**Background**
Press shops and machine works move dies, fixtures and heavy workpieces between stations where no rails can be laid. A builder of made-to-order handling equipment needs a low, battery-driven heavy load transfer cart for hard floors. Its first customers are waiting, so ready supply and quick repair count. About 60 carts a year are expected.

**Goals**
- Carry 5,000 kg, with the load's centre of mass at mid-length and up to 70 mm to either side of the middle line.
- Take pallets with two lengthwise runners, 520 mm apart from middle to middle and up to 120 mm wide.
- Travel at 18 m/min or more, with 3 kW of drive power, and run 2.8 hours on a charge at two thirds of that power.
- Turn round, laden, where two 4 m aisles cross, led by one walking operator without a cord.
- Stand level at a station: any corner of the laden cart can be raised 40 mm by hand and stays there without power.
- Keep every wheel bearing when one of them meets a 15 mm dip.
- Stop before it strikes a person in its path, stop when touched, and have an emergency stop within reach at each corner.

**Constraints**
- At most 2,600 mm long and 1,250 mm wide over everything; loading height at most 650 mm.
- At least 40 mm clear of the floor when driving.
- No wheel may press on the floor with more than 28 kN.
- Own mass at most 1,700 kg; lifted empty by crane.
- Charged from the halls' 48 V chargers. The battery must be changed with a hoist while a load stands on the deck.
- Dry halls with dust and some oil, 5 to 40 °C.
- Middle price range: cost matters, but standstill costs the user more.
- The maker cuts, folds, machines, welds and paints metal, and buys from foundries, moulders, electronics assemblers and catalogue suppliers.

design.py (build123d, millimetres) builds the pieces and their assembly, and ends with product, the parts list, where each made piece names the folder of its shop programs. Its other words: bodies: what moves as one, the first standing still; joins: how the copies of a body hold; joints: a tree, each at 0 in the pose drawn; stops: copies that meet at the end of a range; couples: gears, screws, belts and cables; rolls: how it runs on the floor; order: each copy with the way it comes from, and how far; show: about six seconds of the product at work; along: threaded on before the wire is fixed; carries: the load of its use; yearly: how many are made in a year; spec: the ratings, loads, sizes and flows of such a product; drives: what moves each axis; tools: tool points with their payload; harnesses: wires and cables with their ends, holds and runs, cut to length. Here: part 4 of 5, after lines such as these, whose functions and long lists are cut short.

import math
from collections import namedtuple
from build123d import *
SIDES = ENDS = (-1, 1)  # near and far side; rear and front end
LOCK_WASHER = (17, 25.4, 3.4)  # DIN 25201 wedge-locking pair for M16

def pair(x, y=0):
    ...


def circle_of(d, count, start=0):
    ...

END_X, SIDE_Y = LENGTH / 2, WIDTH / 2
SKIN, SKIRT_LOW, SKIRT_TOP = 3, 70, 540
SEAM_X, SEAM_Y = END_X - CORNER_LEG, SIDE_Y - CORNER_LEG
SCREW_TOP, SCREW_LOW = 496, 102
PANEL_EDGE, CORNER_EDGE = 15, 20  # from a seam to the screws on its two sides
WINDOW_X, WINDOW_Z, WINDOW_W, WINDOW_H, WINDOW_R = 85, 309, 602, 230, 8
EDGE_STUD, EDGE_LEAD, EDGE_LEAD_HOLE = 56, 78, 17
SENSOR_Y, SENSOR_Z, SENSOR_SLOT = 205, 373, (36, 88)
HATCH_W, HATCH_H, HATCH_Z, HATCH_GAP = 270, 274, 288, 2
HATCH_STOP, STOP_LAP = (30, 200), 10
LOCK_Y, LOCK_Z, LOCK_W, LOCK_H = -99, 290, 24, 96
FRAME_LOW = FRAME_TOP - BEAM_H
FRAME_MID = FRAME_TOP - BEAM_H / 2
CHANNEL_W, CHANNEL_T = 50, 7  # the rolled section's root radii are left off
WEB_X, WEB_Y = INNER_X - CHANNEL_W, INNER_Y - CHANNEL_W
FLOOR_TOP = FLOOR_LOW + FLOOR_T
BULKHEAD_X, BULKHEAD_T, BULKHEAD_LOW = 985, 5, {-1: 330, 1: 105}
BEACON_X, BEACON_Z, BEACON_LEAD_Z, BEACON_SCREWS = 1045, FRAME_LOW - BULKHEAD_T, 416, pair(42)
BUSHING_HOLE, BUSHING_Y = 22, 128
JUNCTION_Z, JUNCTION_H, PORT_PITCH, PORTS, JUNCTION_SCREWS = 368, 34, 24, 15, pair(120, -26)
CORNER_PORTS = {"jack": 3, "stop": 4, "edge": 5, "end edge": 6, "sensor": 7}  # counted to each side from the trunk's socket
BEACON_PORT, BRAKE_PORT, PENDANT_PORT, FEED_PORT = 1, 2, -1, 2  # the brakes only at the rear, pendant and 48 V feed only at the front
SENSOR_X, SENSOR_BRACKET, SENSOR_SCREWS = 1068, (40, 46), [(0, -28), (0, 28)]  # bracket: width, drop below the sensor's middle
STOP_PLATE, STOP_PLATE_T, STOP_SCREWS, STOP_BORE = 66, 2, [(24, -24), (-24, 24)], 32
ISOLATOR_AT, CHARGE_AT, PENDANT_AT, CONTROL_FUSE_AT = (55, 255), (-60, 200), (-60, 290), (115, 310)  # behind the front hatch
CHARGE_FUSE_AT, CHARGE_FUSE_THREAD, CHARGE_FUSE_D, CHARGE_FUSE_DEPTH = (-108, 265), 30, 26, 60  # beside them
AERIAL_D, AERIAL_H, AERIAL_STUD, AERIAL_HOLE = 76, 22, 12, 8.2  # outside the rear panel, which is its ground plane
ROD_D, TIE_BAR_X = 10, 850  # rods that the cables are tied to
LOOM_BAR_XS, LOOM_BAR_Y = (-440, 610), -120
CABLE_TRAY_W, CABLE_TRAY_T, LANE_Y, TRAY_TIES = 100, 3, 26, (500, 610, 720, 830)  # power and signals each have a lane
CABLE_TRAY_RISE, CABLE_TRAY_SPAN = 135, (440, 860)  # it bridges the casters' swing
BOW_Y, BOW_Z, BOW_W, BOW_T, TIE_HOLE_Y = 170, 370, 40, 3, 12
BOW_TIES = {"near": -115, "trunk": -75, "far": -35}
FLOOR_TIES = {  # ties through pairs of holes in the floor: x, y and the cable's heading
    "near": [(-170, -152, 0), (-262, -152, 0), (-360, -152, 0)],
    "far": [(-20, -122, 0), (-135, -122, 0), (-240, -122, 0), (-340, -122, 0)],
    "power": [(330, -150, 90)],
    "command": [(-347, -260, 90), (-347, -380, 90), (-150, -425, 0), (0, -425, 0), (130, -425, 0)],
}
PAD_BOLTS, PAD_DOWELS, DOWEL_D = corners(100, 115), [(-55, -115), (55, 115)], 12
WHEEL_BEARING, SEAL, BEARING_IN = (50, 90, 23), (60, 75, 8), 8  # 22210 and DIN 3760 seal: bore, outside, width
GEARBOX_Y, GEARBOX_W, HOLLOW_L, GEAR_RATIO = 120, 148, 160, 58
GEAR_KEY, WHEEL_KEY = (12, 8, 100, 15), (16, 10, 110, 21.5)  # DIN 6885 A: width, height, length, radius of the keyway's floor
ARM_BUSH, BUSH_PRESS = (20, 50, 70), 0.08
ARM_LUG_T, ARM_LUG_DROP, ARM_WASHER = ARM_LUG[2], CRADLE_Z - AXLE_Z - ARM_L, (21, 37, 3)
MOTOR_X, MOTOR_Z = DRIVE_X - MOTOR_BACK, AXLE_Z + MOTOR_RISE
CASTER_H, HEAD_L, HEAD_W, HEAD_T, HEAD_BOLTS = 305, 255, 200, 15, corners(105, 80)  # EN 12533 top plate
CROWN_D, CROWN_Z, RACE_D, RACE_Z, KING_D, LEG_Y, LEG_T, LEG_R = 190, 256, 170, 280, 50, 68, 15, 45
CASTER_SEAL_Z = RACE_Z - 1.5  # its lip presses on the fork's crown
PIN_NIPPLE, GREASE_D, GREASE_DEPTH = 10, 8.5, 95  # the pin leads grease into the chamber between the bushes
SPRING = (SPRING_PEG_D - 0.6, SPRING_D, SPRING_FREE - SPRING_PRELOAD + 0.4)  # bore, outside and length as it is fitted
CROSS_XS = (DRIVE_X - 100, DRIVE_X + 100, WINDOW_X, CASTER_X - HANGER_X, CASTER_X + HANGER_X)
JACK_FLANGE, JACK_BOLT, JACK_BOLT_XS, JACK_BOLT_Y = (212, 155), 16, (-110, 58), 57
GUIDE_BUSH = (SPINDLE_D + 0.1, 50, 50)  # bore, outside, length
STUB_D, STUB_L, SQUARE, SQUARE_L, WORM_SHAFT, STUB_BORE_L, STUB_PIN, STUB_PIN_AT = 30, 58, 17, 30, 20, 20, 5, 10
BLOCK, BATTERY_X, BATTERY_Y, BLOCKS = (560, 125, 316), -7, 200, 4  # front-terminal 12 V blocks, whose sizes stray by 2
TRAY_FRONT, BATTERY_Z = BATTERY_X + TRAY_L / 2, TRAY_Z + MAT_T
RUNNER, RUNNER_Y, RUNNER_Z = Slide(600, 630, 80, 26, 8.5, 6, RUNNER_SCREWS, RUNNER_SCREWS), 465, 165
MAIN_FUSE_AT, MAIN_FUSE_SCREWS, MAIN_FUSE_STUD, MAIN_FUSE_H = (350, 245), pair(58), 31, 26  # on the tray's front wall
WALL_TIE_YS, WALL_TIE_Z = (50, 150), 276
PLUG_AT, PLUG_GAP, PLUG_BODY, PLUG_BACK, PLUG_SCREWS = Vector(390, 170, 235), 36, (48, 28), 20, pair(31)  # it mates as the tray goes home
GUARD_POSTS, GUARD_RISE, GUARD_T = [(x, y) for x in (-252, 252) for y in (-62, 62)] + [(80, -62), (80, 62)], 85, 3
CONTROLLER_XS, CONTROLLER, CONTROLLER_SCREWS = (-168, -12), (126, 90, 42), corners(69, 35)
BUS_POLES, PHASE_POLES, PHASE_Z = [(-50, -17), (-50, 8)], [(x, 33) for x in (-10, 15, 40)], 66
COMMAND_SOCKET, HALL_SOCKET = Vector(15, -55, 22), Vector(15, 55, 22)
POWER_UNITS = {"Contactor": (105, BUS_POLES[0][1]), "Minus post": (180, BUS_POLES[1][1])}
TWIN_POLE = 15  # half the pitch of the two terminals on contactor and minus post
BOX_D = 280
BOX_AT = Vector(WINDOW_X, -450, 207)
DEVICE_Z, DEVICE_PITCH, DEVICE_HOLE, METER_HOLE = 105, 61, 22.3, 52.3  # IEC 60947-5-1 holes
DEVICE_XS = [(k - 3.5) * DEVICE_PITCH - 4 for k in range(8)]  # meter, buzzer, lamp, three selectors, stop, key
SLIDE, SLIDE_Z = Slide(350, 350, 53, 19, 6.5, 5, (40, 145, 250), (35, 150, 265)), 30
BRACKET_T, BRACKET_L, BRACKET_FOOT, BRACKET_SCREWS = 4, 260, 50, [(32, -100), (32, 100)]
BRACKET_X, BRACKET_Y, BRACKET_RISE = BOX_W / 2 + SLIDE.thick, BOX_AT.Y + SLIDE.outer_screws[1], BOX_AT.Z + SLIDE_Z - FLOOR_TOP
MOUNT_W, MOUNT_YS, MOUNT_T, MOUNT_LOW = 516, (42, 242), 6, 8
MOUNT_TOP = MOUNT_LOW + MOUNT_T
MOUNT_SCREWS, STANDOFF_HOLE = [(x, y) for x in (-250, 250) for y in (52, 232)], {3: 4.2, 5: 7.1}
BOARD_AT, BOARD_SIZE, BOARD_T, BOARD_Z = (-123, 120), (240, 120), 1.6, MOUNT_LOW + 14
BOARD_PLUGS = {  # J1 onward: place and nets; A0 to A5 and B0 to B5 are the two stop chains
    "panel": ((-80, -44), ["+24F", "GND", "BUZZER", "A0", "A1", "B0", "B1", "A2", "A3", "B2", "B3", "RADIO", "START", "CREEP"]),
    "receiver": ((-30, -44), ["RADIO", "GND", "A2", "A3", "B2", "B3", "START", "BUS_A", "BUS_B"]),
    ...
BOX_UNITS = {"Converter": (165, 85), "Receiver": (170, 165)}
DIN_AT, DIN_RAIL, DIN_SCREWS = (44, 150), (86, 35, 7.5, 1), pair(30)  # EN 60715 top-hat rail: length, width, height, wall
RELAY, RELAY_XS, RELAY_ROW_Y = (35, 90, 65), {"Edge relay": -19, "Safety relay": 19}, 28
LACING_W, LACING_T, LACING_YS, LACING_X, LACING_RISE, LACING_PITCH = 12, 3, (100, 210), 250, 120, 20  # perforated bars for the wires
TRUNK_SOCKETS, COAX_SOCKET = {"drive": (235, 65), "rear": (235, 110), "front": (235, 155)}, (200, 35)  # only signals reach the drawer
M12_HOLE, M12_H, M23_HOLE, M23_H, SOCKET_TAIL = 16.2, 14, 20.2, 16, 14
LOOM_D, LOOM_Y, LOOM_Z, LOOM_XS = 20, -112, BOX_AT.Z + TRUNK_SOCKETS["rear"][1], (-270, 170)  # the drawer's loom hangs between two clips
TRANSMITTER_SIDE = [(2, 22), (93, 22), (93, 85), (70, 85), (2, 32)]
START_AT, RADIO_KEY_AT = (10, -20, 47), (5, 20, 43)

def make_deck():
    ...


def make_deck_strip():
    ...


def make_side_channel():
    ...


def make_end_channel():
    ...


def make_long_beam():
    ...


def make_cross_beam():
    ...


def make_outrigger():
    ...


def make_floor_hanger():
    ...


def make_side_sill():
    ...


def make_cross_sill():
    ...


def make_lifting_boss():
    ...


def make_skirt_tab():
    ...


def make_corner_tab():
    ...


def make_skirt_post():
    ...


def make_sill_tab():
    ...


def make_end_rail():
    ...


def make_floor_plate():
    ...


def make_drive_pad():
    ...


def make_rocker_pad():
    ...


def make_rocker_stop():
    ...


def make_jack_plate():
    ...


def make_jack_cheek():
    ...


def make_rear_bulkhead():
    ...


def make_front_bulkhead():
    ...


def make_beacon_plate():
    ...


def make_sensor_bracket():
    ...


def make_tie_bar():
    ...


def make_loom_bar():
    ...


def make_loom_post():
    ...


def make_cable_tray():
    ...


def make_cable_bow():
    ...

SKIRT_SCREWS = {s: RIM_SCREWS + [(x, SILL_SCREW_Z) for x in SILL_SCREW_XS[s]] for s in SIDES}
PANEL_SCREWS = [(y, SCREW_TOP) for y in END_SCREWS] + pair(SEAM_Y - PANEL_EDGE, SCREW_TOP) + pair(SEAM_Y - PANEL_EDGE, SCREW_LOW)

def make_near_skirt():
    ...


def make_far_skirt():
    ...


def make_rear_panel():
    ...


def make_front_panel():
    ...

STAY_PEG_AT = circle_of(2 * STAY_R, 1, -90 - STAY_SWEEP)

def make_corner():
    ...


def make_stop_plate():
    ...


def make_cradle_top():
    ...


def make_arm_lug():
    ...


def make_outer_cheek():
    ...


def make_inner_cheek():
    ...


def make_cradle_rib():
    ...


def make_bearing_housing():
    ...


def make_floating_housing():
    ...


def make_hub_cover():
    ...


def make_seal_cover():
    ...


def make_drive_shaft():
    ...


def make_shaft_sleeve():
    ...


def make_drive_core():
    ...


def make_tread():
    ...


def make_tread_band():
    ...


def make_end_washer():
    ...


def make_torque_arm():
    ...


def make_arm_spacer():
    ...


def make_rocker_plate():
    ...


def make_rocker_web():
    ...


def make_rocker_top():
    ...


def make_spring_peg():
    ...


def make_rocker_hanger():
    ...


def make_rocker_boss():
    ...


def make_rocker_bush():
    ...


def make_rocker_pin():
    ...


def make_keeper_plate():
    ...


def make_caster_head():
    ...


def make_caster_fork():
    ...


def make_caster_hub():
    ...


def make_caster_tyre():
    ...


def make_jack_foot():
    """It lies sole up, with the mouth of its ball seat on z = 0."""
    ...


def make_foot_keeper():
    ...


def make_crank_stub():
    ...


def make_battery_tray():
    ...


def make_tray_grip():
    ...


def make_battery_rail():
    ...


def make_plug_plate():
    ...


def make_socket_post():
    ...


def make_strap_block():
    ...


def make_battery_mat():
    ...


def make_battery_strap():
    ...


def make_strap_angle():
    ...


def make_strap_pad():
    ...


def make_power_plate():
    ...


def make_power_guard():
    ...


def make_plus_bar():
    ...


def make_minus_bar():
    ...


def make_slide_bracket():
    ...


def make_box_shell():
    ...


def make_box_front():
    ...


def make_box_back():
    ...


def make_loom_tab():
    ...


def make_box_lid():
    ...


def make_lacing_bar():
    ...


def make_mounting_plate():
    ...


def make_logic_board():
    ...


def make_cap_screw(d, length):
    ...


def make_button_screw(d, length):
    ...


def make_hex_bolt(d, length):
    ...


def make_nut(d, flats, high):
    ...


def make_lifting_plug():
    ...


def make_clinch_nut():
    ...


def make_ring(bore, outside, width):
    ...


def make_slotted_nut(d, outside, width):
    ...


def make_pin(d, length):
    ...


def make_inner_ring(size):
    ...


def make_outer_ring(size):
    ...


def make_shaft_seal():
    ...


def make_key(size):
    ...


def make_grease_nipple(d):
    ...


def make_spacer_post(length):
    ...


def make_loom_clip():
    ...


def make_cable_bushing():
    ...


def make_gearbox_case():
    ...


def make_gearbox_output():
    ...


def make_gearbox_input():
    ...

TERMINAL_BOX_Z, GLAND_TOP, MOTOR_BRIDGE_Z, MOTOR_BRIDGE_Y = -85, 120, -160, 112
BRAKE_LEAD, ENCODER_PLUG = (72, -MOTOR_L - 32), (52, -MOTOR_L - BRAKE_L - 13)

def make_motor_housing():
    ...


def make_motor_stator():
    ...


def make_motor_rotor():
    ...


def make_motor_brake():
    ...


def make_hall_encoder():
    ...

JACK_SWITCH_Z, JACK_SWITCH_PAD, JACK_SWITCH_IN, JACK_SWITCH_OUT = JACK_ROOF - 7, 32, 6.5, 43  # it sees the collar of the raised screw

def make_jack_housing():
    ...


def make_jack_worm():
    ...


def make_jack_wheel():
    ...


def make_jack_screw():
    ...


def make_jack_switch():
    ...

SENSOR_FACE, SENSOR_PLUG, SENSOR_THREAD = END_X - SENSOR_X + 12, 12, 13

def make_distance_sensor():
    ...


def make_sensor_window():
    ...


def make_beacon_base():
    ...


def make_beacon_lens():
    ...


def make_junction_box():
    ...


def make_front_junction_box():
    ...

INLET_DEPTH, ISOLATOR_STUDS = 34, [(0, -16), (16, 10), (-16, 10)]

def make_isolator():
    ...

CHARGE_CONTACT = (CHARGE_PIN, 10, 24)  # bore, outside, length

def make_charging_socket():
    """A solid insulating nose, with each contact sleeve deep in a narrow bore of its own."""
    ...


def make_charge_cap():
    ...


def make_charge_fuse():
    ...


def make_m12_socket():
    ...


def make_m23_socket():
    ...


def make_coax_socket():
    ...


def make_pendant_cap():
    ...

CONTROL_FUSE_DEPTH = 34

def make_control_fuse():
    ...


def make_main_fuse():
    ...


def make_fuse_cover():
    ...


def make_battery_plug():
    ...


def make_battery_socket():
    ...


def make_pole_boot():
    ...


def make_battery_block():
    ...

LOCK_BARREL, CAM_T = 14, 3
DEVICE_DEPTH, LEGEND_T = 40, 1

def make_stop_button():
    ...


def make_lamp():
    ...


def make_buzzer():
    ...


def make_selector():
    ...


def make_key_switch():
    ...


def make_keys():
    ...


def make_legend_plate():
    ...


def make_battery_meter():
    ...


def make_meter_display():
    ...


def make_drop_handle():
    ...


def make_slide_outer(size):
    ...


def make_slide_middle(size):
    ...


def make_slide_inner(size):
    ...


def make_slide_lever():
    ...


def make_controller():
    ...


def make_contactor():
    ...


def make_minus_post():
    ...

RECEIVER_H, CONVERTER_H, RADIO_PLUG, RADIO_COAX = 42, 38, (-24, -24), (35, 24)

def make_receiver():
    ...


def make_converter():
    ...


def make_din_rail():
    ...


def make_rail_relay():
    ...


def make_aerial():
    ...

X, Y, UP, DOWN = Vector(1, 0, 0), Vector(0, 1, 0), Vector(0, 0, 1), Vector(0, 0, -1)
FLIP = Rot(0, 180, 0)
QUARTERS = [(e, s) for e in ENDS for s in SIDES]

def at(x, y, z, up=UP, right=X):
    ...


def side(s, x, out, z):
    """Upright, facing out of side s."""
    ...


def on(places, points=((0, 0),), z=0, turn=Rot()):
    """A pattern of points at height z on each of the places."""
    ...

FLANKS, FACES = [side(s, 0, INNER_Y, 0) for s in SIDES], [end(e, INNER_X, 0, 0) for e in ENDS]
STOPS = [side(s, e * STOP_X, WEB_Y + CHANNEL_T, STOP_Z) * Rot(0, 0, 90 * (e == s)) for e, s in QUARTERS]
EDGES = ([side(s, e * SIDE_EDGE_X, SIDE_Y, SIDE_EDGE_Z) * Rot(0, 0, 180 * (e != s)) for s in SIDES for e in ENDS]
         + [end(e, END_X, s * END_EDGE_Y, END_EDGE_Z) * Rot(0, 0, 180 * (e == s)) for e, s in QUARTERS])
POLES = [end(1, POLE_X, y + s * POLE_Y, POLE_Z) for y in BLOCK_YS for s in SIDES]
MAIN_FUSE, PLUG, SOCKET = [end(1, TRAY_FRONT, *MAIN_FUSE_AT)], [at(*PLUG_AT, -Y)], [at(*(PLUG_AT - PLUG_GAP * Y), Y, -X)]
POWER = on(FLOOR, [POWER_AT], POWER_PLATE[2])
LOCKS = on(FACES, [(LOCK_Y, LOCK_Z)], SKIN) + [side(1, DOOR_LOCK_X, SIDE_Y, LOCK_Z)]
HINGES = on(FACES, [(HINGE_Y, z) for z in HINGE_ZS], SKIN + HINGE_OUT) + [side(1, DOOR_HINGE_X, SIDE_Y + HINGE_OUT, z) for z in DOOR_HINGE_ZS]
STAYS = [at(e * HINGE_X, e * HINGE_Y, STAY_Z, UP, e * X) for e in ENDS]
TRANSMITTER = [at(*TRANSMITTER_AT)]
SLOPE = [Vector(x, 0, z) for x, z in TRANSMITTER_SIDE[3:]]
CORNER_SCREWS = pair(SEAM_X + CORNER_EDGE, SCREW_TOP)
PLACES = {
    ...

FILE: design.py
    "Skirt screw": [side(s, x, SIDE_Y, z) for s in SIDES for x, z in SKIRT_SCREWS[s] + CORNER_SCREWS],
    "Panel screw": on(FACES, PANEL_SCREWS + pair(SEAM_Y + CORNER_EDGE, SCREW_TOP), SKIN),
    "Touch edge": EDGES,
    "Edge nut": on(EDGES, pair(EDGE_STUD), -SKIN, FLIP),
    "Hatch": FACES,
    "Hatch stay": STAYS,
    "Stay peg": on(STAYS, STAY_PEG_AT),
    "Battery door": FLANKS[1:],
    "Hatch stop": on(LOCKS, [(STOP_LAP - (HATCH_W + HATCH_STOP[0]) / 2 - LOCK_Y, 0)], -2 * SKIN),
    "Fixed leaf": HINGES,
    "Moving leaf": HINGES,
    "Lock body": LOCKS,
    "Lock handle": LOCKS,
    "Lock cam": LOCKS,
    "Cam screw": on(LOCKS, z=-LOCK_BARREL - CAM_T - 0.1, turn=FLIP),

    "Transmitter base": TRANSMITTER,
    "Transmitter case": TRANSMITTER,
    "Transmitter hoop": TRANSMITTER,
    "Joystick": [TRANSMITTER[0] * at(*(SLOPE[0] * 0.55 + SLOPE[1] * 0.45 + s * 62 * Y), Y.cross(SLOPE[1] - SLOPE[0]), Y) for s in SIDES],
    "Transmitter toggle": on(TRANSMITTER, [(81, y) for y in (-68, -44, 36, 68)], TRANSMITTER_SIDE[2][1]),
    "Transmitter stop": on(TRANSMITTER, [(81, -20)], TRANSMITTER_SIDE[2][1]),
    "Transmitter start": [TRANSMITTER[0] * at(*START_AT)],
    "Transmitter key": [TRANSMITTER[0] * at(*RADIO_KEY_AT, -X, UP)],
    "Transmitter strap": TRANSMITTER,
    "Shoulder pad": TRANSMITTER,
}


def names(piece, share=0, of=1):
    """The copies of a piece, or one of several equal shares of them."""
    count = len(PLACES[piece]) // of
    return [f"{piece}-{share * count + k + 1}" for k in range(count)]


def group_of(pieces, share=0, of=1):
    return [copy for piece in pieces for copy in names(piece, share, of)]


def placed(piece, shape):
    return [place * shape for place in PLACES[piece]]


# Wiring
# 48 V drive rail: four 12 V blocks in series > main fuse 100 A > battery plug > isolator > contactor > bus bars > two controllers, 36 A each.
# 48 V charge rail: shrouded socket > charge fuse 40 A > isolator > battery plug > main fuse > battery, 30 A. The isolator gives either drive or charge.
# 48 V control rail: isolator > control fuse 3 A > T-coded inlet of the front junction box > front trunk > key switch > meter and converter, 1.9 A.
# 24 V rails: converter > J5 > fuse 4 A (+24D: contactor, brakes, enables, 2.4 A) and fuse 1.5 A (+24F: all else, 0.9 A). 5 V rail: U1, 30 mA.
# The battery floats. The converter and the controllers' command ports isolate its MINUS from the 24 V side's GND, which alone meets the frame,
# at the aerial's screen: a 48 V lead that chafes on the frame draws no current, and a 24 V lead blows its own fuse.
# Stop chains A and B: safety relay (J4) > panel stop (J1) > edge relay (J3) > radio stop (J2) > pendant's stop or its cap, and two front
# stops (J8) > two rear stops (J9) > safety relay. It resets only by the second selector or the radio's start, through the contactor's mirror contact.
# Its three paths: SAFE > contactor coil (J10, Q2); BRAKE_FEED > both brakes, 1 A each (J9, Q1); ENABLE > both controllers (J6, J7).
# The first selector chooses the pendant: it switches the receiver off and bridges its stop. The third, while held, bridges the edge relay to creep free.
# Both junction boxes: trunk pins 1 and 2 supply the sensor, jack and beacon ports; 3 to 4 (A) and 5 to 6 (B) run through both stop ports;
# 7 and 8 are the edge loop, 9 and 10 CLEAR, 11 and 12 UP, 13 BEACON. The rear box leads 14 and 15 to its two brake ports, and has no pendant port.
# The front box also runs A and B through its pendant port, whose keys are on 16, and leads its 48 V inlet to 17. Every port carries a plug.
# Each end's four touch edges form one loop to an 8k2 resistor in its junction box, which the edge relay watches.
# Each distance sensor (CLEAR), jack switch (UP) and controller (READY) has its own core, high when all is well; gates on the board permit travel.
# The two sensors of an end are set to 0.6 m; their fans meet 0.2 m ahead and cover the cart's whole width from 0.35 m. They stop it before it touches:
# a stop from full speed takes up to 65 mm, more than the 36 mm that a touch edge gives, so the edges only guard it up to 14 m/min.
# Each motor's phases and Hall encoder run along the floor to its controller, which reports the wheel's speed (TACHO).

SIDE_NAMES, END_NAMES = ("near", "far"), ("rear", "front")
BATTERY_WIRE, PHASE_WIRE, CONTROL_WIRE, SIGNAL_WIRE = "25 mm2 silicone", "10 mm2 silicone", "0.75 mm2 flex", "0.5 mm2 flex"
DRIVE_AMPS, PHASE_AMPS, CHARGE_AMPS, CONTROL_AMPS, LOGIC_AMPS, BRAKE_AMPS = 72, 32, 30, 1.9, 3.3, 1.05
NET_AMPS = {"+24F": 0.3, "GND": 0.3, "+48F": CONTROL_AMPS, "SAFE": 0.25, "COIL": 0.25, **dict.fromkeys(("+24D", "BRAKE_FEED", "BRAKE"), 2 * BRAKE_AMPS)}
PHASES = {"U": "yellow", "V": "green", "W": "blue"}
HALLS = {"HALL_5V": "red", "HALL_0V": "black", "HALL_A": "yellow", "HALL_B": "green", "HALL_C": "blue"}
COLOURS = {"+24D": "red", "+24F": "red", "GND": "black", "SAFE": "orange", "BRAKE_FEED": "orange", "ENABLE": "orange"}
LACING_XS, TAIL_TIE_XS, LACED_DS = [x + DEVICE_PITCH / 2 for x in DEVICE_XS[:-1]], (-160, -100, -40, 20, 140), (12.5, 14.5)
BAR_TIES, LOOM_BAR_TIES = (350, 172), (-255, -115, 25, 165, 290)
MOTOR_RISER = [(-405, 165, 0.2), (-420, 270, 0.6), (-500, 355, 1)]  # over the gearboxes: x, z and the share of the way across
BOX_WIRED, TRAY_WIRED, FLOOR_WIRED = "Aerial nut-1", "Pole bolt-1", "Power plate screw-1"
JUNCTION_NAMES = ["Junction box-1", "Front junction box-1"]
OWN_PINS = {"PENDANT": 16, "+48F": 17, "MINUS": 19}  # no pin of the two end trunks has two uses
TRUNK_PINS = {  # what lies on each trunk's pins: the board's plug, its pin and its net
    trunk: {OWN_PINS.get(line[2], pin): line
            for pin, line in enumerate([(plug, n, net) for plug in plugs for n, net in enumerate(BOARD_PLUGS[plug][1], 1)], 1)}
    for trunk, plugs in {"drive": ("near command", "far command", "contactor"), "rear": ("rear trunk",), "front": ("front trunk",)}.items()}
CUT_LENGTHS = {  # the free length of each run
    "Control": [62, 62, 62, 62, 62, 62, 61, 61, 61, 121, 80, 80, 80, 85, 85, 85, 80, 110, 110, 120, 125, 65, 110, 95, 130, 140, 110, 95, 90, 80, 150,
                130, 120, 125, 125, 130, 150, 130, 135],
    "Aerial lead": [120],
    "Battery minus": [140, 101, 165],
    "Battery plus": [160],
    "Fused plus": [160],
    "Power": [150, 170, 235, 170, 345, 111, 111, 111, 165, 185, 175],
    "Charge link": [130],
    "Charge lead": [93],
    "Control feed": [76],
    "Control supply": [125],
    "Near motor": [190, 135, 93, 99, 440, 205, 260, 160],
    "Far motor": [215, 160, 116, 106, 101, 465, 275, 315, 160],
    "Loom": [145, 150, 165, 150, 655, 170, 141, 141, 141, 126, 330, 111, 111, 111, 165, 365, 300, 290, 290, 325, 121, 235, 151, 131, 215, 105, 115,
             125],
    "Pendant": [160],
    **{f"Battery link {n}": [100] for n in range(1, BLOCKS)},
    **dict.fromkeys(("Near brake", "Far brake"), [140]),
    **dict.fromkeys(("Rear beacon", "Front beacon"), [175]),
    **{f"{a.capitalize()} {b} {kind}": lengths for a in END_NAMES for b in SIDE_NAMES
       for kind, lengths in {"sensor": [175], "guards": [175, 120, 179, 220, 120, 135, 155], "end edge": [340]}.items()},
}


def in_box(x, y, z):
    return BOX_AT + Vector(x, y, z)


def on_unit(centre, x, y, z):
    return in_box(centre[0] + x, centre[1] + y, MOUNT_TOP + z)


def on_power(centre, x, y, z):
    return POWER[0].position + Vector(centre[0] + x, centre[1] + y, z)


def on_back(socket, out, z=0, x=0):
    return in_box(socket[0] + x, BOX_D + out, socket[1] + z)


def terminal(copy, by, place, out, **more):
    return {"on": copy, "by": by, "at": place, "out": out, **more}


def board_plug(name):
    return {"board": "Logic board-1", "ref": f"J{list(BOARD_PLUGS).index(name) + 1}", "out": UP, "keyed": "coding pins"}


def port(k, n, by="M12 4", keyed="numbered sleeves", **more):
    """The n-th port from the middle of the junction box at end k."""
    place = (ENDS[k] * (BULKHEAD_X - JUNCTION_H), n * PORT_PITCH, JUNCTION_Z)
    return terminal(JUNCTION_NAMES[k], by, place, -ENDS[k] * X, keyed=keyed, fitted_in_place=True, **more)


def tie(copy, place, along):
    return {"tie": copy, "at": place, "along": along}


def floor_ties(lane, rise):
    return {f"{lane} {n}": tie("Floor plate-1", (x, y, FLOOR_TOP + rise), Y if heading else X) for n, (x, y, heading) in enumerate(FLOOR_TIES[lane])}


def tray_ties(s, rise):
    return {f"t{n}": tie("Cable tray-1", (x, s * LANE_Y, FLOOR_TOP + CABLE_TRAY_RISE + CABLE_TRAY_T + rise), X) for n, x in enumerate(TRAY_TIES)}


def bow_tie(name, rise):
    return tie("Cable bow-1", (CROSS_XS[0], BOW_TIES[name], BOW_Z + BOW_T + rise), X)


def signal(net, a, b):
    return [net, a, b, f"{SIGNAL_WIRE} {COLOURS.get(net, 'blue')}", NET_AMPS.get(net, 0.15)]


def cable(kind, d, a, b, cores, amps=None, pins=range(1, 20)):
    """Cores of (net, colour), each on the same pin at both ends."""
    return {"kind": kind, "d": d, "from": a, "to": b,
            "cores": [[net, str(pin), str(pin), colour, amps or NET_AMPS.get(net, 0.15)] for pin, (net, colour) in zip(pins, cores.items())]}


def run(*via, **more):
    """From an end or hold to the next, by the points between."""
    return {"via": list(via), **more}


def runs_through(*stations, **more):
    return [run(a, b, **more) for a, b in zip(stations, stations[1:])]


def harness(name, ends, runs, **more):
    for stretch, length in zip(runs, CUT_LENGTHS[name]):
        stretch["via"].insert(1, length)
    return {"name": name, "ends": ends, "runs": runs, **more}


def trunk_socket(trunk):
    return f"M23 socket-{list(TRUNK_SOCKETS).index(trunk) + 1}"


def trunk_tails(trunk):
    pins = {str(n): on_back(TRUNK_SOCKETS[trunk], -SOCKET_TAIL, z, x) for n, (x, z) in enumerate(circle_of(13, 12) + circle_of(6.5, 6) + [(0, 0)], 1)}
    return terminal(trunk_socket(trunk), "solder", on_back(TRUNK_SOCKETS[trunk], -SOCKET_TAIL), -Y, pins=pins)


PANEL_WIRES = {  # each net's way from the board's panel plug through the devices
    "+24F": ["buzzer.1", "lamp.1", "mode.1", "reset.1", "creep.1"], "GND": ["lamp.2"], "BUZZER": ["buzzer.2"],
    "RADIO": ["mode.2"], "START": ["reset.2"], "CREEP": ["creep.2"],
    "A0": ["stop.1"], "A1": ["creep.3", "stop.2"], "A2": ["mode.3", "creep.4"], "A3": ["mode.4"],
    "B0": ["stop.3"], "B1": ["creep.5", "stop.4"], "B2": ["mode.5", "creep.6"], "B3": ["mode.6"],
}
UNIT_ROWS = {"receiver": {"radio": 9}, "edge relay": {"edge in": 6, "edge out": 4}, "safety relay": {"safety in": 7, "safety out": 6}}


def control_harness():
    """Panel devices, supply, receiver and relays are laced along the front bar, the trunks' tails along the rear one."""
    devices = dict(zip(("meter", "buzzer", "lamp", "mode", "reset", "creep", "stop", "key"),
                       (*group_of(["Battery meter", "Buzzer", "Lamp", "Selector", "Return selector"]), "Stop button-5", "Key switch-1")))
    ends = {name: terminal(copy, "ferrule", in_box(x, DEVICE_DEPTH - LEGEND_T * (name != "meter"), DEVICE_Z), Y, row=X, pitch=3.2)
            for (name, copy), x in zip(devices.items(), DEVICE_XS)}
    ends |= {name: board_plug(name) for name in BOARD_PLUGS} | {trunk: trunk_tails(trunk) for trunk in TRUNK_SOCKETS}
    ends |= {row: terminal(f"{unit}-1", "ferrule", on_unit(DIN_AT, x, s * RELAY_ROW_Y, DIN_RAIL[2] + RELAY[2]), UP, row=X, pitch=5)
             for unit, x in RELAY_XS.items() for s, row in zip(SIDES, UNIT_ROWS[unit.lower()])}
    ends |= {name: terminal("Converter-1", "ferrule", on_unit(BOX_UNITS["Converter"], x, 24, CONVERTER_H), UP, row=X, pitch=7.5)
             for name, x in (("24 V", -50), ("48 V", 50))}
    ends["radio"] = terminal("Receiver-1", "pluggable 3.81 9", on_unit(BOX_UNITS["Receiver"], *RADIO_PLUG, RECEIVER_H), UP, row=X)
    front, rear = ({f"{mark}{n}": tie(f"Lacing bar-{k + 1}", in_box(x, LACING_YS[k], MOUNT_TOP + LACING_RISE - LACED_DS[k] / 2), X)
                    for n, x in enumerate(xs)} for k, (mark, xs) in enumerate((("t", LACING_XS), ("r", TAIL_TIE_XS))))
    branches = {"t0": ["panel"], "t1": ["receiver"], "t2": ["edge relay"], "t3": ["safety relay", "edge in", "edge out", "safety in", "safety out"],
                "t4": ["supply", "24 V"], "t5": ["radio"], "t6": ["48 V", "key", "r4"], "r0": ["near command", "far command"], "r1": ["front trunk"],
                "r2": ["rear trunk"], "r3": ["contactor"], "r4": list(TRUNK_SOCKETS)}
    runs = runs_through(*front) + runs_through(*rear) + [run(hold, name) for hold, name in zip(front, devices)]
    runs += [run(hold, name) for hold, branch in branches.items() for name in branch]
    wires = [signal(net, a, b) for n, net in enumerate(BOARD_PLUGS["panel"][1], 1) for a, b in zip([f"panel.{n}", *PANEL_WIRES[net]], PANEL_WIRES[net])]
    for plug, rows in UNIT_ROWS.items():
        pins = [f"{row}.{n + 1}" for row, count in rows.items() for n in range(count)]
        wires += [signal(net, f"{plug}.{n}", pin) for n, (net, pin) in enumerate(zip(BOARD_PLUGS[plug][1], pins), 1)]
    wires += [signal(net, f"{plug}.{n}", f"{trunk}.{pin}") for trunk, pins in TRUNK_PINS.items() for pin, (plug, n, net) in pins.items()]
    wires += [[net, a, b, f"{CONTROL_WIRE} {colour}", amps] for net, a, b, colour, amps in (
        ("+48F", f"front.{OWN_PINS['+48F']}", "key.1", "brown", CONTROL_AMPS), ("+48K", "key.2", "48 V.1", "brown", CONTROL_AMPS),
        ("MINUS", f"drive.{OWN_PINS['MINUS']}", "48 V.2", "black", CONTROL_AMPS),
        ("+48K", "key.2", "meter.1", "brown", 0.02), ("MINUS", "48 V.2", "meter.2", "black", 0.02),
        ("+24V", "24 V.1", "supply.1", "red", LOGIC_AMPS), ("GND", "24 V.2", "supply.2", "black", LOGIC_AMPS))]
    return harness("Control", ends, runs, holds=front | rear, wires=wires, after=BOX_WIRED)


def aerial_lead():
    ends = {"radio": terminal("Receiver-1", "SMA", on_unit(BOX_UNITS["Receiver"], *RADIO_COAX, RECEIVER_H), UP),
            "socket": terminal("Coax socket-1", "lead", on_back(COAX_SOCKET, -SOCKET_TAIL), -Y)}
    return harness("Aerial lead", ends, [run(*ends)], cables=[{"kind": "coax", "d": 2.8, "from": "radio", "to": "socket"}], after=BOX_WIRED)


def loom_harness():
    """All that reaches the drawer hangs in one spiral-wrapped loop, and parts behind the fixed clip."""
    ends = {trunk: terminal(trunk_socket(trunk), "M23 19", on_back(socket, M23_H), Y, row=UP, exit=-X, keyed="coded inserts", amps=8)
            for trunk, socket in TRUNK_SOCKETS.items()}
    ends |= {f"{which} command": terminal(f"Controller-{n}", "M12 8", on_power((x, 0), *COMMAND_SOCKET), -Y, keyed="numbered sleeves")
             for n, (which, x) in enumerate(zip(SIDE_NAMES, CONTROLLER_XS), 1)}
    ends |= {"coax": terminal("Coax socket-1", "SMA", on_back(COAX_SOCKET, M12_H), Y),
             "aerial": terminal("Aerial-1", "SMA", (AERIAL_STUD - END_X, 0, FRAME_MID), X),
             "rear junction": port(0, 0, "M23 19", "coded inserts"), "front junction": port(1, 0, "M23 19", "coded inserts", row=Y, exit=DOWN),
             "contactor": terminal("Contactor-1", "lead", on_power(POWER_UNITS["Contactor"], 0, -28, 30), -Y, row=X, pitch=2.5),
             "minus": terminal("Minus post-1", "spade 6.3", on_power(POWER_UNITS["Minus post"], TWIN_POLE, -12, 30), -Y)}
    clips = {name: {"by": f"Loom clip-{n}", "at": (x, LOOM_Y, LOOM_Z), "along": X} for n, (name, x) in enumerate(zip(("post", "box"), LOOM_XS), 1)}
    overhead = {f"bar {n}": tie("Loom bar-1", (x, LOOM_BAR_Y, FRAME_LOW - ROD_D - 5), X) for n, x in enumerate(LOOM_BAR_TIES)}
    floor, tray = floor_ties("command", 6), tray_ties(-1, 5)
    holds = clips | overhead | floor | tray | {"bow": bow_tie("trunk", 6), "rear bar": tie("Tie bar-1", (-TIE_BAR_X, -35, FRAME_LOW + 1.6), Y)}
    runs = [run(plug, "box") for plug in ("rear", "front", "coax")] + [run("drive", "box", cover="braid"), run("box", "post", cover="spiral")]
    runs += runs_through("post", *overhead, *tray, "front junction") + runs_through("post", "bow", "rear junction")
    runs += [run("bow", "rear bar"), run("rear bar", (-BULKHEAD_X, 0, FRAME_MID), (-WEB_X, 0, FRAME_MID), "aerial")]
    behind, beside = list(floor)[:2], list(floor)[2:]
    round_bracket = (WINDOW_X - BRACKET_X - BRACKET_FOOT / 2, BRACKET_Y - BRACKET_L / 2 - 12, FLOOR_TOP + 8)
    runs += [*runs_through("post", *behind, cover="braid"), run(behind[-1], round_bracket, beside[0], cover="braid"),
             *runs_through(*beside, "minus", cover="braid")]
    runs += [run(hold, name, cover="braid") for hold, name in zip(beside, ("near command", "far command", "contactor"))]
    wires = [signal(net, f"drive.{pin}", f"{plug}.{n}") for pin, (plug, n, net) in TRUNK_PINS["drive"].items()]
    wires.append(["MINUS", f"drive.{OWN_PINS['MINUS']}", "minus.1", f"{CONTROL_WIRE} black", CONTROL_AMPS])
    cables = [cable("16x0.34 robot cable", 9, trunk, f"{trunk} junction", dict.fromkeys(BOARD_PLUGS[f"{trunk} trunk"][1] + more, "black"),
                    pins=[*TRUNK_PINS[trunk], *(OWN_PINS[net] for net in more)])
              for trunk, more in zip(END_NAMES, ([], ["+48F"]))]
    cables.append({"kind": "coax", "d": 2.8, "from": "coax", "to": "aerial"})
    return harness("Loom", ends, runs, holds=holds, wires=wires, cables=cables, after="@drawer")


def motor_harnesses(k):
    n, s, which, controller = k + 1, SIDES[k], SIDE_NAMES[k], (CONTROLLER_XS[k], 0)

    def on_motor(rise, back):
        return Vector(MOTOR_X + back, s * GEARBOX_Y, MOTOR_Z + rise)

    studs = {str(pin): on_power(controller, *pole, PHASE_Z) for pin, pole in enumerate(PHASE_POLES, 1)}
    ends = {"studs": terminal(f"Controller-{n}", "ring M6", studs["2"], Y, pins=studs, row=UP),
            "hall": terminal(f"Controller-{n}", "M12 5", on_power(controller, *HALL_SOCKET), Y, keyed="numbered sleeves"),
            "gland": terminal(f"Motor housing-{n}", "screw", on_motor(GLAND_TOP, TERMINAL_BOX_Z), UP, row=Y, pitch=7),
            "encoder": terminal(f"Hall encoder-{n}", "M12 5", on_motor(*ENCODER_PLUG), UP)}
    floor = floor_ties(which, 9)
    holds = floor | {"bow": bow_tie(which, 9), "bridge": tie(f"Motor housing-{n}", on_motor(MOTOR_BRIDGE_Y + 3.5, MOTOR_BRIDGE_Z), X)}
    riser = [(x, (1 - share) * FLOOR_TIES[which][-1][1] + share * BOW_TIES[which], z) for x, z, share in MOTOR_RISER]
    runs = [run("studs", f"{which} 0"), run("hall", f"{which} 0"), *runs_through(*floor, cover="braid"), run(list(floor)[-1], *riser, "bow", cover="braid"),
            run("bow", "gland", cover="braid"), *runs_through("bow", "bridge", "encoder")]
    wires = [[f"{net}{n}", f"studs.{pin}", f"gland.{pin}", f"{PHASE_WIRE} {colour}", PHASE_AMPS]
             for pin, (net, colour) in enumerate(PHASES.items(), 1)]
    brake = {"port": port(0, s * BRAKE_PORT, row=Y, exit=DOWN), "brake": terminal(f"Motor brake-{n}", "M12 4", on_motor(*BRAKE_LEAD), UP, row=X, exit=-s * Y)}
    return [harness(f"{which.capitalize()} motor", ends, runs, holds=holds, wires=wires, after=FLOOR_WIRED,
                    cables=[cable("5x0.25 screened cable", 5.7, "hall", "encoder", HALLS, 0.02)]),
            harness(f"{which.capitalize()} brake", brake, [run(*brake)], after=FLOOR_WIRED,
                    cables=[cable("2x0.5 cable", 5, *brake, {"BRAKE_FEED": "brown", "BRAKE": "blue"}, BRAKE_AMPS, (1, 3))])]


def connector_poles(copy, place):
    """The minus and the plus terminal in the back of the battery's plug or socket."""
    out = -place.z_axis.direction
    return [terminal(copy, "screw", place.position + PLUG_BACK * out + s * PLUG_BODY[0] / 4 * X, out) for s in SIDES]


def battery_harnesses():
    def lead(name, net, colour, a, b, holds=None):
        return harness(name, {"a": a, "b": b}, runs_through("a", *(holds or {}), "b"), holds=holds or {}, after=TRAY_WIRED,
                       wires=[[net, "a.1", "b.1", f"{BATTERY_WIRE} {colour}", DRIVE_AMPS]])

    poles = [terminal(f"Battery block-{n // 2 + 1}", "ring M8", pole.position, DOWN, row=X) for n, pole in enumerate(POLES)]
    fused, unfused = (terminal("Main fuse-1", "ring M8", (MAIN_FUSE[0] * Pos(s * MAIN_FUSE_STUD, 0, MAIN_FUSE_H)).position, s * Y, row=X) for s in SIDES)
    minus, plus = connector_poles("Battery plug-1", PLUG[0])
    wall = {f"t{n}": tie("Battery tray-1", (TRAY_FRONT + 5, y, WALL_TIE_Z), Y) for n, y in enumerate(WALL_TIE_YS)}
    return [lead("Battery minus", "MINUS", "black", poles[0], minus, wall), lead("Battery plus", "BATTERY", "red", poles[-1], unfused),
            lead("Fused plus", "+48B", "red", fused, plus),
            *[lead(f"Battery link {n}", f"LINK{n}", "black", *poles[2 * n - 1:2 * n + 1]) for n in range(1, BLOCKS)]]


def power_harnesses():
    face = BULKHEAD_X + BULKHEAD_T
    common, charge, drive = (terminal("Isolator-1", "ring M8", Vector(face - INLET_DEPTH, ISOLATOR_AT[0] - y, ISOLATOR_AT[1] + z), out, row=-X)
                             for (y, z), out in zip(ISOLATOR_STUDS, (DOWN, -Y, Y)))
    inlet_minus, inlet_plus = (terminal("Charging socket-1", "screw", (face - INLET_DEPTH, CHARGE_AT[0], CHARGE_AT[1] + s * 12), -X, row=Y, pitch=16)
                               for s in SIDES)
    live, post = (terminal(f"{unit}-1", "ring M8", on_power(centre, TWIN_POLE, 0, PHASE_Z), Y, row=UP) for unit, centre in POWER_UNITS.items())
    minus, plus = connector_poles("Battery socket-1", SOCKET[0])
    red, black = f"{BATTERY_WIRE} red", f"{BATTERY_WIRE} black"
    ends = {"plus": plus, "minus": minus, "live": live, "post": post, "common": common, "drive": drive, "inlet": inlet_minus}
    holds = floor_ties("power", 9) | tray_ties(1, 12)
    runs = [run("plus", "t0"), run("minus", "t0"), run("live", "power 0"), run("post", "power 0"), *runs_through(*holds, cover="braid"),
            run("t3", "common"), run("t3", "drive"), run("t3", "inlet")]
    wires = [["+48B", "plus.1", "common.1", red, DRIVE_AMPS], ["+48V", "drive.1", "live.1", red, DRIVE_AMPS],
             ["MINUS", "minus.1", "inlet.1", black, DRIVE_AMPS], ["MINUS", "inlet.2", "post.1", black, DRIVE_AMPS]]
    fuse_in, fuse_out = (terminal("Control fuse-1", "spade 4.8", (face - CONTROL_FUSE_DEPTH, CONTROL_FUSE_AT[0], CONTROL_FUSE_AT[1] + s * 4), -X)
                         for s in SIDES)
    feed = port(1, FEED_PORT, "M12 power 4", "T-coded and female, so it fits none of the A-coded 24 V ports")
    holder = Vector(face, *CHARGE_FUSE_AT)
    neck = terminal("Charge fuse-1", "screw", holder - INLET_DEPTH * X + CHARGE_FUSE_D / 2 * DOWN, DOWN)
    tip = terminal("Charge fuse-1", "screw", holder - (CHARGE_FUSE_DEPTH - 8) * X + CHARGE_FUSE_D / 2 * Y, Y)  # the battery's side lies deepest
    return [
        harness("Power", ends, runs, holds=holds, wires=wires, after=FLOOR_WIRED),
        harness("Charge link", {"isolator": charge, "fuse": tip}, [run("isolator", "fuse")],
                wires=[["CHARGE", "isolator.1", "fuse.1", red, CHARGE_AMPS]], after=FLOOR_WIRED),
        harness("Charge lead", {"fuse": neck, "inlet": inlet_plus}, [run("fuse", "inlet")],
                wires=[["CHARGE_IN", "fuse.1", "inlet.1", f"{PHASE_WIRE} red", CHARGE_AMPS]], after=FLOOR_WIRED),
        harness("Control feed", {"isolator": drive | {"at": drive["at"] - 2 * X, "out": UP}, "fuse": fuse_in}, [run("isolator", "fuse")],
                wires=[["+48V", "isolator.1", "fuse.1", "2.5 mm2 silicone red", CONTROL_AMPS]], after=FLOOR_WIRED),
        harness("Control supply", {"fuse": fuse_out, "port": feed}, [run("fuse", "port", cover="sleeve")],
                wires=[["+48F", "fuse.1", "port.1", f"{CONTROL_WIRE} brown", CONTROL_AMPS]], after=FLOOR_WIRED),
    ]


def edge_lead(n, **more):
    place = EDGES[n - 1] * Pos(EDGE_LEAD, 0, -SKIN)
    return terminal(f"Touch edge-{n}", "M8 4", place.position, -place.z_axis.direction, **more)


FOUR_CORES = ("brown", "white", "blue", "black")  # pins 1 to 4 of M8 and M12 plugs, IEC 60947-5-2
EDGE_CORES = dict(zip(("EDGE_IN", "EDGE_ON", "EDGE_RET", "EDGE_BACK"), FOUR_CORES))
STOP_CORES = dict(zip(("A_IN", "A_OUT", "B_IN", "B_OUT"), FOUR_CORES))


def sensor_cable(a, b, output):
    return cable("3x0.34 cable", 4.7, a, b, {"+24F": "brown", "GND": "blue", output: "black"}, 0.05, (1, 3, 4))


def corner_harnesses(q):
    (e, s), k, title = QUARTERS[q], q // 2, f"{END_NAMES[q // 2].capitalize()} {SIDE_NAMES[q % 2]}"
    sensor = terminal(f"Distance sensor-{q + 1}", "M12 4", (e * (SENSOR_X - SENSOR_PLUG), s * SENSOR_Y, SENSOR_Z), -e * X)
    stop = terminal(f"Stop button-{q + 1}", "ferrule", (STOPS[q] * Pos(0, 0, STOP_PLATE_T - DEVICE_DEPTH)).position, -s * Y, row=X, pitch=3.2)
    jack = terminal(f"Jack switch-{q + 1}", "M12 4", (PLACES["Jack switch"][q] * Pos(0, 0, JACK_SWITCH_OUT)).position, -e * X, row=UP, exit=-s * Y)
    ports = {name: port(k, s * n) for name, n in CORNER_PORTS.items()}
    ends = {"edge": edge_lead(2 * (q % 2) + k + 1), "stop": stop, "jack": jack}
    ends |= {f"{name} port": ports[name] for name in ends}
    holds = {name: tie(f"Tie bar-{k + 1}", (e * TIE_BAR_X, s * y, FRAME_LOW - ROD_D - 5.5), Y) for name, y in zip(("outer", "inner"), BAR_TIES)}
    runs = [run("edge", "outer"), run("stop", "outer"), run("outer", "inner"), run("jack", "inner"),
            *[run("inner", f"{name} port") for name in ("edge", "stop", "jack")]]
    bushings = [(e * x, s * BUSHING_Y, FRAME_MID) for x in (WEB_X + CHANNEL_T, BULKHEAD_X)]
    return [
        harness(f"{title} sensor", {"sensor": sensor, "port": ports["sensor"]}, [run("sensor", "port")], after="@drawer",
                cables=[sensor_cable("sensor", "port", f"CLEAR{q + 1}")]),
        harness(f"{title} guards", ends, runs, holds=holds, after="@drawer",
                cables=[cable("4x0.25 cable", 4.8, "edge", "edge port", EDGE_CORES), cable("4x0.25 cable", 4.8, "stop", "stop port", STOP_CORES),
                        sensor_cable("jack", "jack port", f"UP{q + 1}")]),
        harness(f"{title} end edge", {"edge": edge_lead(5 + q, row=Y, exit=UP), "port": ports["end edge"]}, [run("edge", *bushings, "port")],
                after="@drawer", cables=[cable("4x0.14 cable", 4.2, "edge", "port", EDGE_CORES)]),
    ]


def beacon_harness(k):
    lead = terminal(f"Beacon base-{k + 1}", "lead", (ENDS[k] * (BEACON_X - 36), 0, BEACON_LEAD_Z), -ENDS[k] * X)
    return harness(f"{END_NAMES[k].capitalize()} beacon", {"beacon": lead, "port": port(k, BEACON_PORT)}, [run("beacon", "port")], after="@drawer",
                   cables=[cable("2x0.5 cable", 5, "beacon", "port", {"+24F": "brown", "BEACON": "blue"}, pins=(1, 3))])


def pendant_harness():
    """The pendant's keys are coded by resistors; its stop button lies in both chains."""
    tail = terminal("M12 socket-1", "solder", (BULKHEAD_X + BULKHEAD_T - SOCKET_TAIL, *PENDANT_AT), -X)
    return harness("Pendant", {"socket": tail, "port": port(1, PENDANT_PORT, "M12 8")}, [run("socket", "port")], after="@drawer",
                   cables=[cable("6x0.25 cable", 5.6, "socket", "port", STOP_CORES | {"PENDANT": "grey", "GND": "pink"})])


HARNESSES = [control_harness(), aerial_lead(), *battery_harnesses(), *power_harnesses(), *motor_harnesses(0), *motor_harnesses(1), loom_harness(),
             beacon_harness(0), beacon_harness(1), pendant_harness(), *[one for q in range(4) for one in corner_harnesses(q)]]

if __name__ == "__main__":
    assembly = Compound(children=[
        *placed("Deck", make_deck()),  # Deck
        *placed("Deck strip", make_deck_strip()),  # Deck strip
        *placed("Long beam", make_long_beam()),  # Long beam
        *placed("Cross beam", make_cross_beam()),  # Cross beam
        *placed("Outrigger", make_outrigger()),  # Outrigger
        *placed("Side channel", make_side_channel()),  # Side channel
        *placed("End channel", make_end_channel()),  # End channel
        *placed("Lifting boss", make_lifting_boss()),  # Lifting boss
        *placed("Lifting plug", make_lifting_plug()),  # Lifting plug
        *placed("Skirt tab", make_skirt_tab()),  # Skirt tab
        *placed("Corner tab", make_corner_tab()),  # Corner tab
        *placed("Skirt post", make_skirt_post()),  # Skirt post
        *placed("End rail", make_end_rail()),  # End rail
        *placed("Drive pad", make_drive_pad()),  # Drive pad
        *placed("Rocker pad", make_rocker_pad()),  # Rocker pad
        *placed("Rocker stop", make_rocker_stop()),  # Rocker stop
        *placed("Jack cheek", make_jack_cheek()),  # Jack cheek
        *placed("Jack plate", make_jack_plate()),  # Jack plate
        *placed("Floor hanger", make_floor_hanger()),  # Floor hanger
        *placed("Side sill", make_side_sill()),  # Side sill
        *placed("Cross sill", make_cross_sill()),  # Cross sill
        *placed("Sill tab", make_sill_tab()),  # Sill tab
        *placed("Floor plate", make_floor_plate()),  # Floor plate
        *placed("Socket post", make_socket_post()),  # Socket post
        *placed("Loom post", make_loom_post()),  # Loom post
        *placed("Rear bulkhead", make_rear_bulkhead()),  # Rear bulkhead
        *placed("Front bulkhead", make_front_bulkhead()),  # Front bulkhead
        *placed("Beacon plate", make_beacon_plate()),  # Beacon plate
        *placed("Sensor bracket", make_sensor_bracket()),  # Sensor bracket

        *placed("Tie bar", make_tie_bar()),  # Tie bar
        *placed("Loom bar", make_loom_bar()),  # Loom bar
        *placed("Cable tray", make_cable_tray()),  # Cable tray
        *placed("Cable tray screw", make_cap_screw(6, 10)),  # Cable tray screw
        *placed("Bulkhead screw", make_button_screw(5, 8)),  # Bulkhead screw
        *placed("Cable bow", make_cable_bow()),  # Cable bow
        *placed("Cradle top", make_cradle_top()),  # Cradle top
        *placed("Inner cheek", make_inner_cheek()),  # Inner cheek
        *placed("Outer cheek", make_outer_cheek()),  # Outer cheek
        *placed("Cradle rib", make_cradle_rib()),  # Cradle rib
        *placed("Cradle dowel", make_pin(DOWEL_D, 30)),  # Cradle dowel
        *placed("Drive core", make_drive_core()),  # Drive core
        *placed("Tread", make_tread()),  # Tread
        *placed("Tread band", make_tread_band()),  # Tread band
        *placed("Drive shaft", make_drive_shaft()),  # Drive shaft
        *placed("Wheel key", make_key(WHEEL_KEY)),  # Wheel key
        *placed("Gear key", make_key(GEAR_KEY)),  # Gear key
        *placed("Shaft sleeve", make_shaft_sleeve()),  # Shaft sleeve
        *placed("Bearing housing", make_bearing_housing()),  # Bearing housing
        *placed("Floating housing", make_floating_housing()),  # Floating housing
        *placed("Housing screw", make_cap_screw(8, 45)),  # Housing screw
        *placed("Shaft seal", make_shaft_seal()),  # Shaft seal
        *placed("Wheel bearing inner", make_inner_ring(WHEEL_BEARING)),  # Wheel bearing inner
        *placed("Wheel bearing outer", make_outer_ring(WHEEL_BEARING)),  # Wheel bearing outer
        *placed("Shaft locknut", make_slotted_nut(45, 65, 10)),  # Shaft locknut
        *placed("Hub cover", make_hub_cover()),  # Hub cover
        *placed("Seal cover", make_seal_cover()),  # Seal cover
        *placed("Cover screw", make_cap_screw(8, 20)),  # Cover screw
        *placed("Grease nipple", make_grease_nipple(6)),  # Grease nipple
        *placed("Gearbox case", make_gearbox_case()),  # Gearbox case
        *placed("Gearbox output", make_gearbox_output()),  # Gearbox output
        *placed("Gearbox input", make_gearbox_input()),  # Gearbox input
        *placed("Motor housing", make_motor_housing()),  # Motor housing
        *placed("Motor stator", make_motor_stator()),  # Motor stator
        *placed("Motor rotor", make_motor_rotor()),  # Motor rotor
        *placed("Motor brake", make_motor_brake()),  # Motor brake
        *placed("Hall encoder", make_hall_encoder()),  # Hall encoder
        *placed("Motor screw", make_cap_screw(10, 25)),  # Motor screw
        *placed("Torque arm", make_torque_arm()),  # Torque arm
        *placed("Arm screw", make_hex_bolt(10, 25)),  # Arm screw
        *placed("Arm bush", make_ring(*ARM_BUSH)),  # Arm bush
        *placed("Arm spacer", make_arm_spacer()),  # Arm spacer
        *placed("Arm lug", make_arm_lug()),  # Arm lug
        *placed("Lug screw", make_cap_screw(10, 25)),  # Lug screw
        *placed("Arm washer", make_ring(*ARM_WASHER)),  # Arm washer
        *placed("Arm bolt", make_hex_bolt(20, 130)),  # Arm bolt
        *placed("End washer", make_end_washer()),  # End washer
        *placed("End lock washer", make_ring(*LOCK_WASHER)),  # End lock washer
        *placed("End bolt", make_hex_bolt(16, 50)),  # End bolt
        *placed("Cradle washer", make_ring(*LOCK_WASHER)),  # Cradle washer
        *placed("Cradle bolt", make_hex_bolt(16, 40)),  # Cradle bolt
        *placed("Rocker plate", make_rocker_plate()),  # Rocker plate
        *placed("Rocker web", make_rocker_web()),  # Rocker web
        *placed("Rocker top", make_rocker_top()),  # Rocker top
        *placed("Spring peg", make_spring_peg()),  # Spring peg
        *placed("Rocker spring", make_ring(*SPRING)),  # Rocker spring
        *placed("Rocker boss", make_rocker_boss()),  # Rocker boss
        *placed("Rocker bush", make_rocker_bush()),  # Rocker bush
        *placed("Rocker hanger", make_rocker_hanger()),  # Rocker hanger
        *placed("Hanger washer", make_ring(*LOCK_WASHER)),  # Hanger washer
        *placed("Hanger bolt", make_hex_bolt(16, 110)),  # Hanger bolt
        *placed("Rocker pin", make_rocker_pin()),  # Rocker pin
        *placed("Pin nipple", make_grease_nipple(PIN_NIPPLE)),  # Pin nipple
        *placed("Keeper plate", make_keeper_plate()),  # Keeper plate
        *placed("Keeper screw", make_cap_screw(8, 20)),  # Keeper screw
        *placed("Caster washer", make_ring(*LOCK_WASHER)),  # Caster washer
        *placed("Caster nut", make_nut(16, 24, 14.8)),  # Caster nut
        *placed("Caster bolt", make_hex_bolt(16, 55)),  # Caster bolt
        *placed("Caster head", make_caster_head()),  # Caster head
        *placed("Caster seal", make_ring(RACE_D, RACE_D + 12, CASTER_H - HEAD_T - CASTER_SEAL_Z)),  # Caster seal
        *placed("Caster fork", make_caster_fork()),  # Caster fork
        *placed("Caster nipple", make_grease_nipple(6)),  # Caster nipple
        *placed("Caster hub", make_caster_hub()),  # Caster hub
        *placed("Caster tyre", make_caster_tyre()),  # Caster tyre
        *placed("Jack housing", make_jack_housing()),  # Jack housing
        *placed("Jack worm", make_jack_worm()),  # Jack worm
        *placed("Jack wheel", make_jack_wheel()),  # Jack wheel
        *placed("Jack screw", make_jack_screw()),  # Jack screw
        *placed("Jack bush", make_ring(*GUIDE_BUSH)),  # Jack bush
        *placed("Jack foot", make_jack_foot()),  # Jack foot
        *placed("Foot keeper", make_foot_keeper()),  # Foot keeper
        *placed("Foot screw", make_cap_screw(8, 40)),  # Foot screw
        *placed("Jack bolt", make_cap_screw(JACK_BOLT, 40)),  # Jack bolt
        *placed("Jack switch", make_jack_switch()),  # Jack switch
        *placed("Crank stub", make_crank_stub()),  # Crank stub
        *placed("Stub pin", make_pin(STUB_PIN, STUB_D)),  # Stub pin
        *placed("Stop plate", make_stop_plate()),  # Stop plate
        *placed("Stop plate screw", make_button_screw(5, 10)),  # Stop plate screw
        *placed("Stop button", make_stop_button()),  # Stop button
        *placed("Device nut", make_slotted_nut(22, 28, 6)),  # Device nut
        *placed("Distance sensor", make_distance_sensor()),  # Distance sensor
        *placed("Sensor window", make_sensor_window()),  # Sensor window
        *placed("Sensor screw", make_cap_screw(4, 16)),  # Sensor screw
        *placed("Beacon base", make_beacon_base()),  # Beacon base
        *placed("Beacon lens", make_beacon_lens()),  # Beacon lens
        *placed("Beacon screw", make_cap_screw(4, 10)),  # Beacon screw
        *placed("Junction box", make_junction_box()),  # Junction box
        *placed("Front junction box", make_front_junction_box()),  # Front junction box
        *placed("Junction screw", make_cap_screw(4, 10)),  # Junction screw
        *placed("Cable bushing", make_cable_bushing()),  # Cable bushing
        *placed("Isolator", make_isolator()),  # Isolator
        *placed("Charging socket", make_charging_socket()),  # Charging socket
        *placed("Charge contact", make_ring(*CHARGE_CONTACT)),  # Charge contact
        *placed("Charge cap", make_charge_cap()),  # Charge cap
        *placed("Charge fuse", make_charge_fuse()),  # Charge fuse
        *placed("Charge fuse nut", make_slotted_nut(CHARGE_FUSE_THREAD, 38, 7)),  # Charge fuse nut
        *placed("Inlet screw", make_cap_screw(4, 10)),  # Inlet screw
        *placed("M12 socket", make_m12_socket()),  # M12 socket
        *placed("Pendant cap", make_pendant_cap()),  # Pendant cap
        *placed("Control fuse", make_control_fuse()),  # Control fuse
        *placed("M16 nut", make_nut(16, 24, 8)),  # M16 nut
        *placed("Battery tray", make_battery_tray()),  # Battery tray
        *placed("Tray grip", make_tray_grip()),  # Tray grip
        *placed("Strap block", make_strap_block()),  # Strap block
        *placed("Strap screw", make_cap_screw(8, 12)),  # Strap screw
        *placed("Battery mat", make_battery_mat()),  # Battery mat
        *placed("Battery block", make_battery_block()),  # Battery block
        *placed("Battery strap", make_battery_strap()),  # Battery strap
        *placed("Strap angle", make_strap_angle()),  # Strap angle
        *placed("Strap pad", make_strap_pad()),  # Strap pad
        *placed("Pole bolt", make_hex_bolt(8, 16)),  # Pole bolt
        *placed("Pole boot", make_pole_boot()),  # Pole boot
        *placed("Main fuse", make_main_fuse()),  # Main fuse
        *placed("Fuse cover", make_fuse_cover()),  # Fuse cover
        *placed("Fuse screw", make_cap_screw(4, 8)),  # Fuse screw
        *placed("Plug plate", make_plug_plate()),  # Plug plate
        *placed("Battery plug", make_battery_plug()),  # Battery plug
        *placed("Battery socket", make_battery_socket()),  # Battery socket
        *placed("Socket screw", make_cap_screw(4, 10)),  # Socket screw
        *placed("Battery rail", make_battery_rail()),  # Battery rail
        *placed("Rail screw", make_cap_screw(8, 16)),  # Rail screw
        *placed("Runner outer", make_slide_outer(RUNNER)),  # Runner outer
        *placed("Runner middle", make_slide_middle(RUNNER)),  # Runner middle
        *placed("Runner inner", make_slide_inner(RUNNER)),  # Runner inner
        *placed("Runner lever", make_slide_lever()),  # Runner lever
        *placed("Runner screw", make_button_screw(6, 16)),  # Runner screw
        *placed("Power plate", make_power_plate()),  # Power plate
        *placed("Power plate screw", make_cap_screw(6, 16)),  # Power plate screw
        *placed("Controller", make_controller()),  # Controller
        *placed("Contactor", make_contactor()),  # Contactor
        *placed("Minus post", make_minus_post()),  # Minus post
        *placed("Power unit screw", make_cap_screw(4, 10)),  # Power unit screw
        *placed("Plus bar", make_plus_bar()),  # Plus bar
        *placed("Minus bar", make_minus_bar()),  # Minus bar
        *placed("Bar screw", make_cap_screw(6, 12)),  # Bar screw
        *placed("Guard post", make_spacer_post(GUARD_RISE)),  # Guard post
        *placed("Power guard", make_power_guard()),  # Power guard
        *placed("Guard screw", make_cap_screw(4, 10)),  # Guard screw
        *placed("Slide bracket", make_slide_bracket()),  # Slide bracket
        *placed("Bracket screw", make_cap_screw(6, 10)),  # Bracket screw
        *placed("Slide outer", make_slide_outer(SLIDE)),  # Slide outer
        *placed("Slide middle", make_slide_middle(SLIDE)),  # Slide middle
        *placed("Slide inner", make_slide_inner(SLIDE)),  # Slide inner
        *placed("Lock-in lever", make_slide_lever()),  # Lock-in lever
        *placed("Lock-out lever", make_slide_lever()),  # Lock-out lever
        *placed("Slide screw", make_button_screw(5, 10)),  # Slide screw
        *placed("Box shell", make_box_shell()),  # Box shell
        *placed("Box front", make_box_front()),  # Box front
        *placed("Box back", make_box_back()),  # Box back
        *placed("Lacing post", make_spacer_post(LACING_RISE)),  # Lacing post
        *placed("Lacing bar", make_lacing_bar()),  # Lacing bar
        *placed("Lacing screw", make_cap_screw(4, 10)),  # Lacing screw
        *placed("Box lid", make_box_lid()),  # Box lid
        *placed("Lid screw", make_button_screw(3, 6)),  # Lid screw
        *placed("Lid nut", make_clinch_nut()),  # Lid nut
        *placed("Plate standoff", make_ring(5, STANDOFF_HOLE[5], MOUNT_LOW)),  # Plate standoff
        *placed("Mounting plate", make_mounting_plate()),  # Mounting plate
        *placed("Plate screw", make_button_screw(5, 12)),  # Plate screw
        *placed("Board standoff", make_ring(3, STANDOFF_HOLE[3], BOARD_Z - MOUNT_LOW)),  # Board standoff
        *placed("Logic board", make_logic_board()),  # Logic board
        *placed("Board screw", make_button_screw(3, 6)),  # Board screw
        *placed("Receiver", make_receiver()),  # Receiver
        *placed("Converter", make_converter()),  # Converter
        *placed("DIN rail", make_din_rail()),  # DIN rail
        *placed("Edge relay", make_rail_relay()),  # Edge relay
        *placed("Safety relay", make_rail_relay()),  # Safety relay
        *placed("Unit screw", make_cap_screw(4, 10)),  # Unit screw
        *placed("M23 socket", make_m23_socket()),  # M23 socket
        *placed("M20 nut", make_nut(20, 30, 10)),  # M20 nut
        *placed("Coax socket", make_coax_socket()),  # Coax socket
        *placed("Loom tab", make_loom_tab()),  # Loom tab
        *placed("Loom clip", make_loom_clip()),  # Loom clip
        *placed("Clip screw", make_cap_screw(6, 10)),  # Clip screw
        *placed("Aerial", make_aerial()),  # Aerial
        *placed("Aerial nut", make_nut(8, 13, 4)),  # Aerial nut
        *placed("Aerial bushing", make_cable_bushing()),  # Aerial bushing
        *placed("Battery meter", make_battery_meter()),  # Battery meter
        *placed("Meter display", make_meter_display()),  # Meter display
        *placed("Meter nut", make_slotted_nut(52, 60, 8)),  # Meter nut
        *placed("Legend plate", make_legend_plate()),  # Legend plate
        *placed("Buzzer", make_buzzer()),  # Buzzer
        *placed("Lamp", make_lamp()),  # Lamp
        *placed("Selector", make_selector()),  # Selector
        *placed("Return selector", make_selector()),  # Return selector
        *placed("Key switch", make_key_switch()),  # Key switch
        *placed("Keys", make_keys()),  # Keys
        *placed("Drop handle", make_drop_handle()),  # Drop handle
        *placed("Handle screw", make_cap_screw(4, 10)),  # Handle screw
        *placed("Corner", make_corner()),  # Corner
        *placed("Near skirt", make_near_skirt()),  # Near skirt
        *placed("Far skirt", make_far_skirt()),  # Far skirt
        *placed("Rear panel", make_rear_panel()),  # Rear panel
        *placed("Front panel", make_front_panel()),  # Front panel
        *placed("Skirt screw", make_button_screw(8, 12)),  # Skirt screw
        *placed("Panel screw", make_button_screw(8, 12)),  # Panel screw
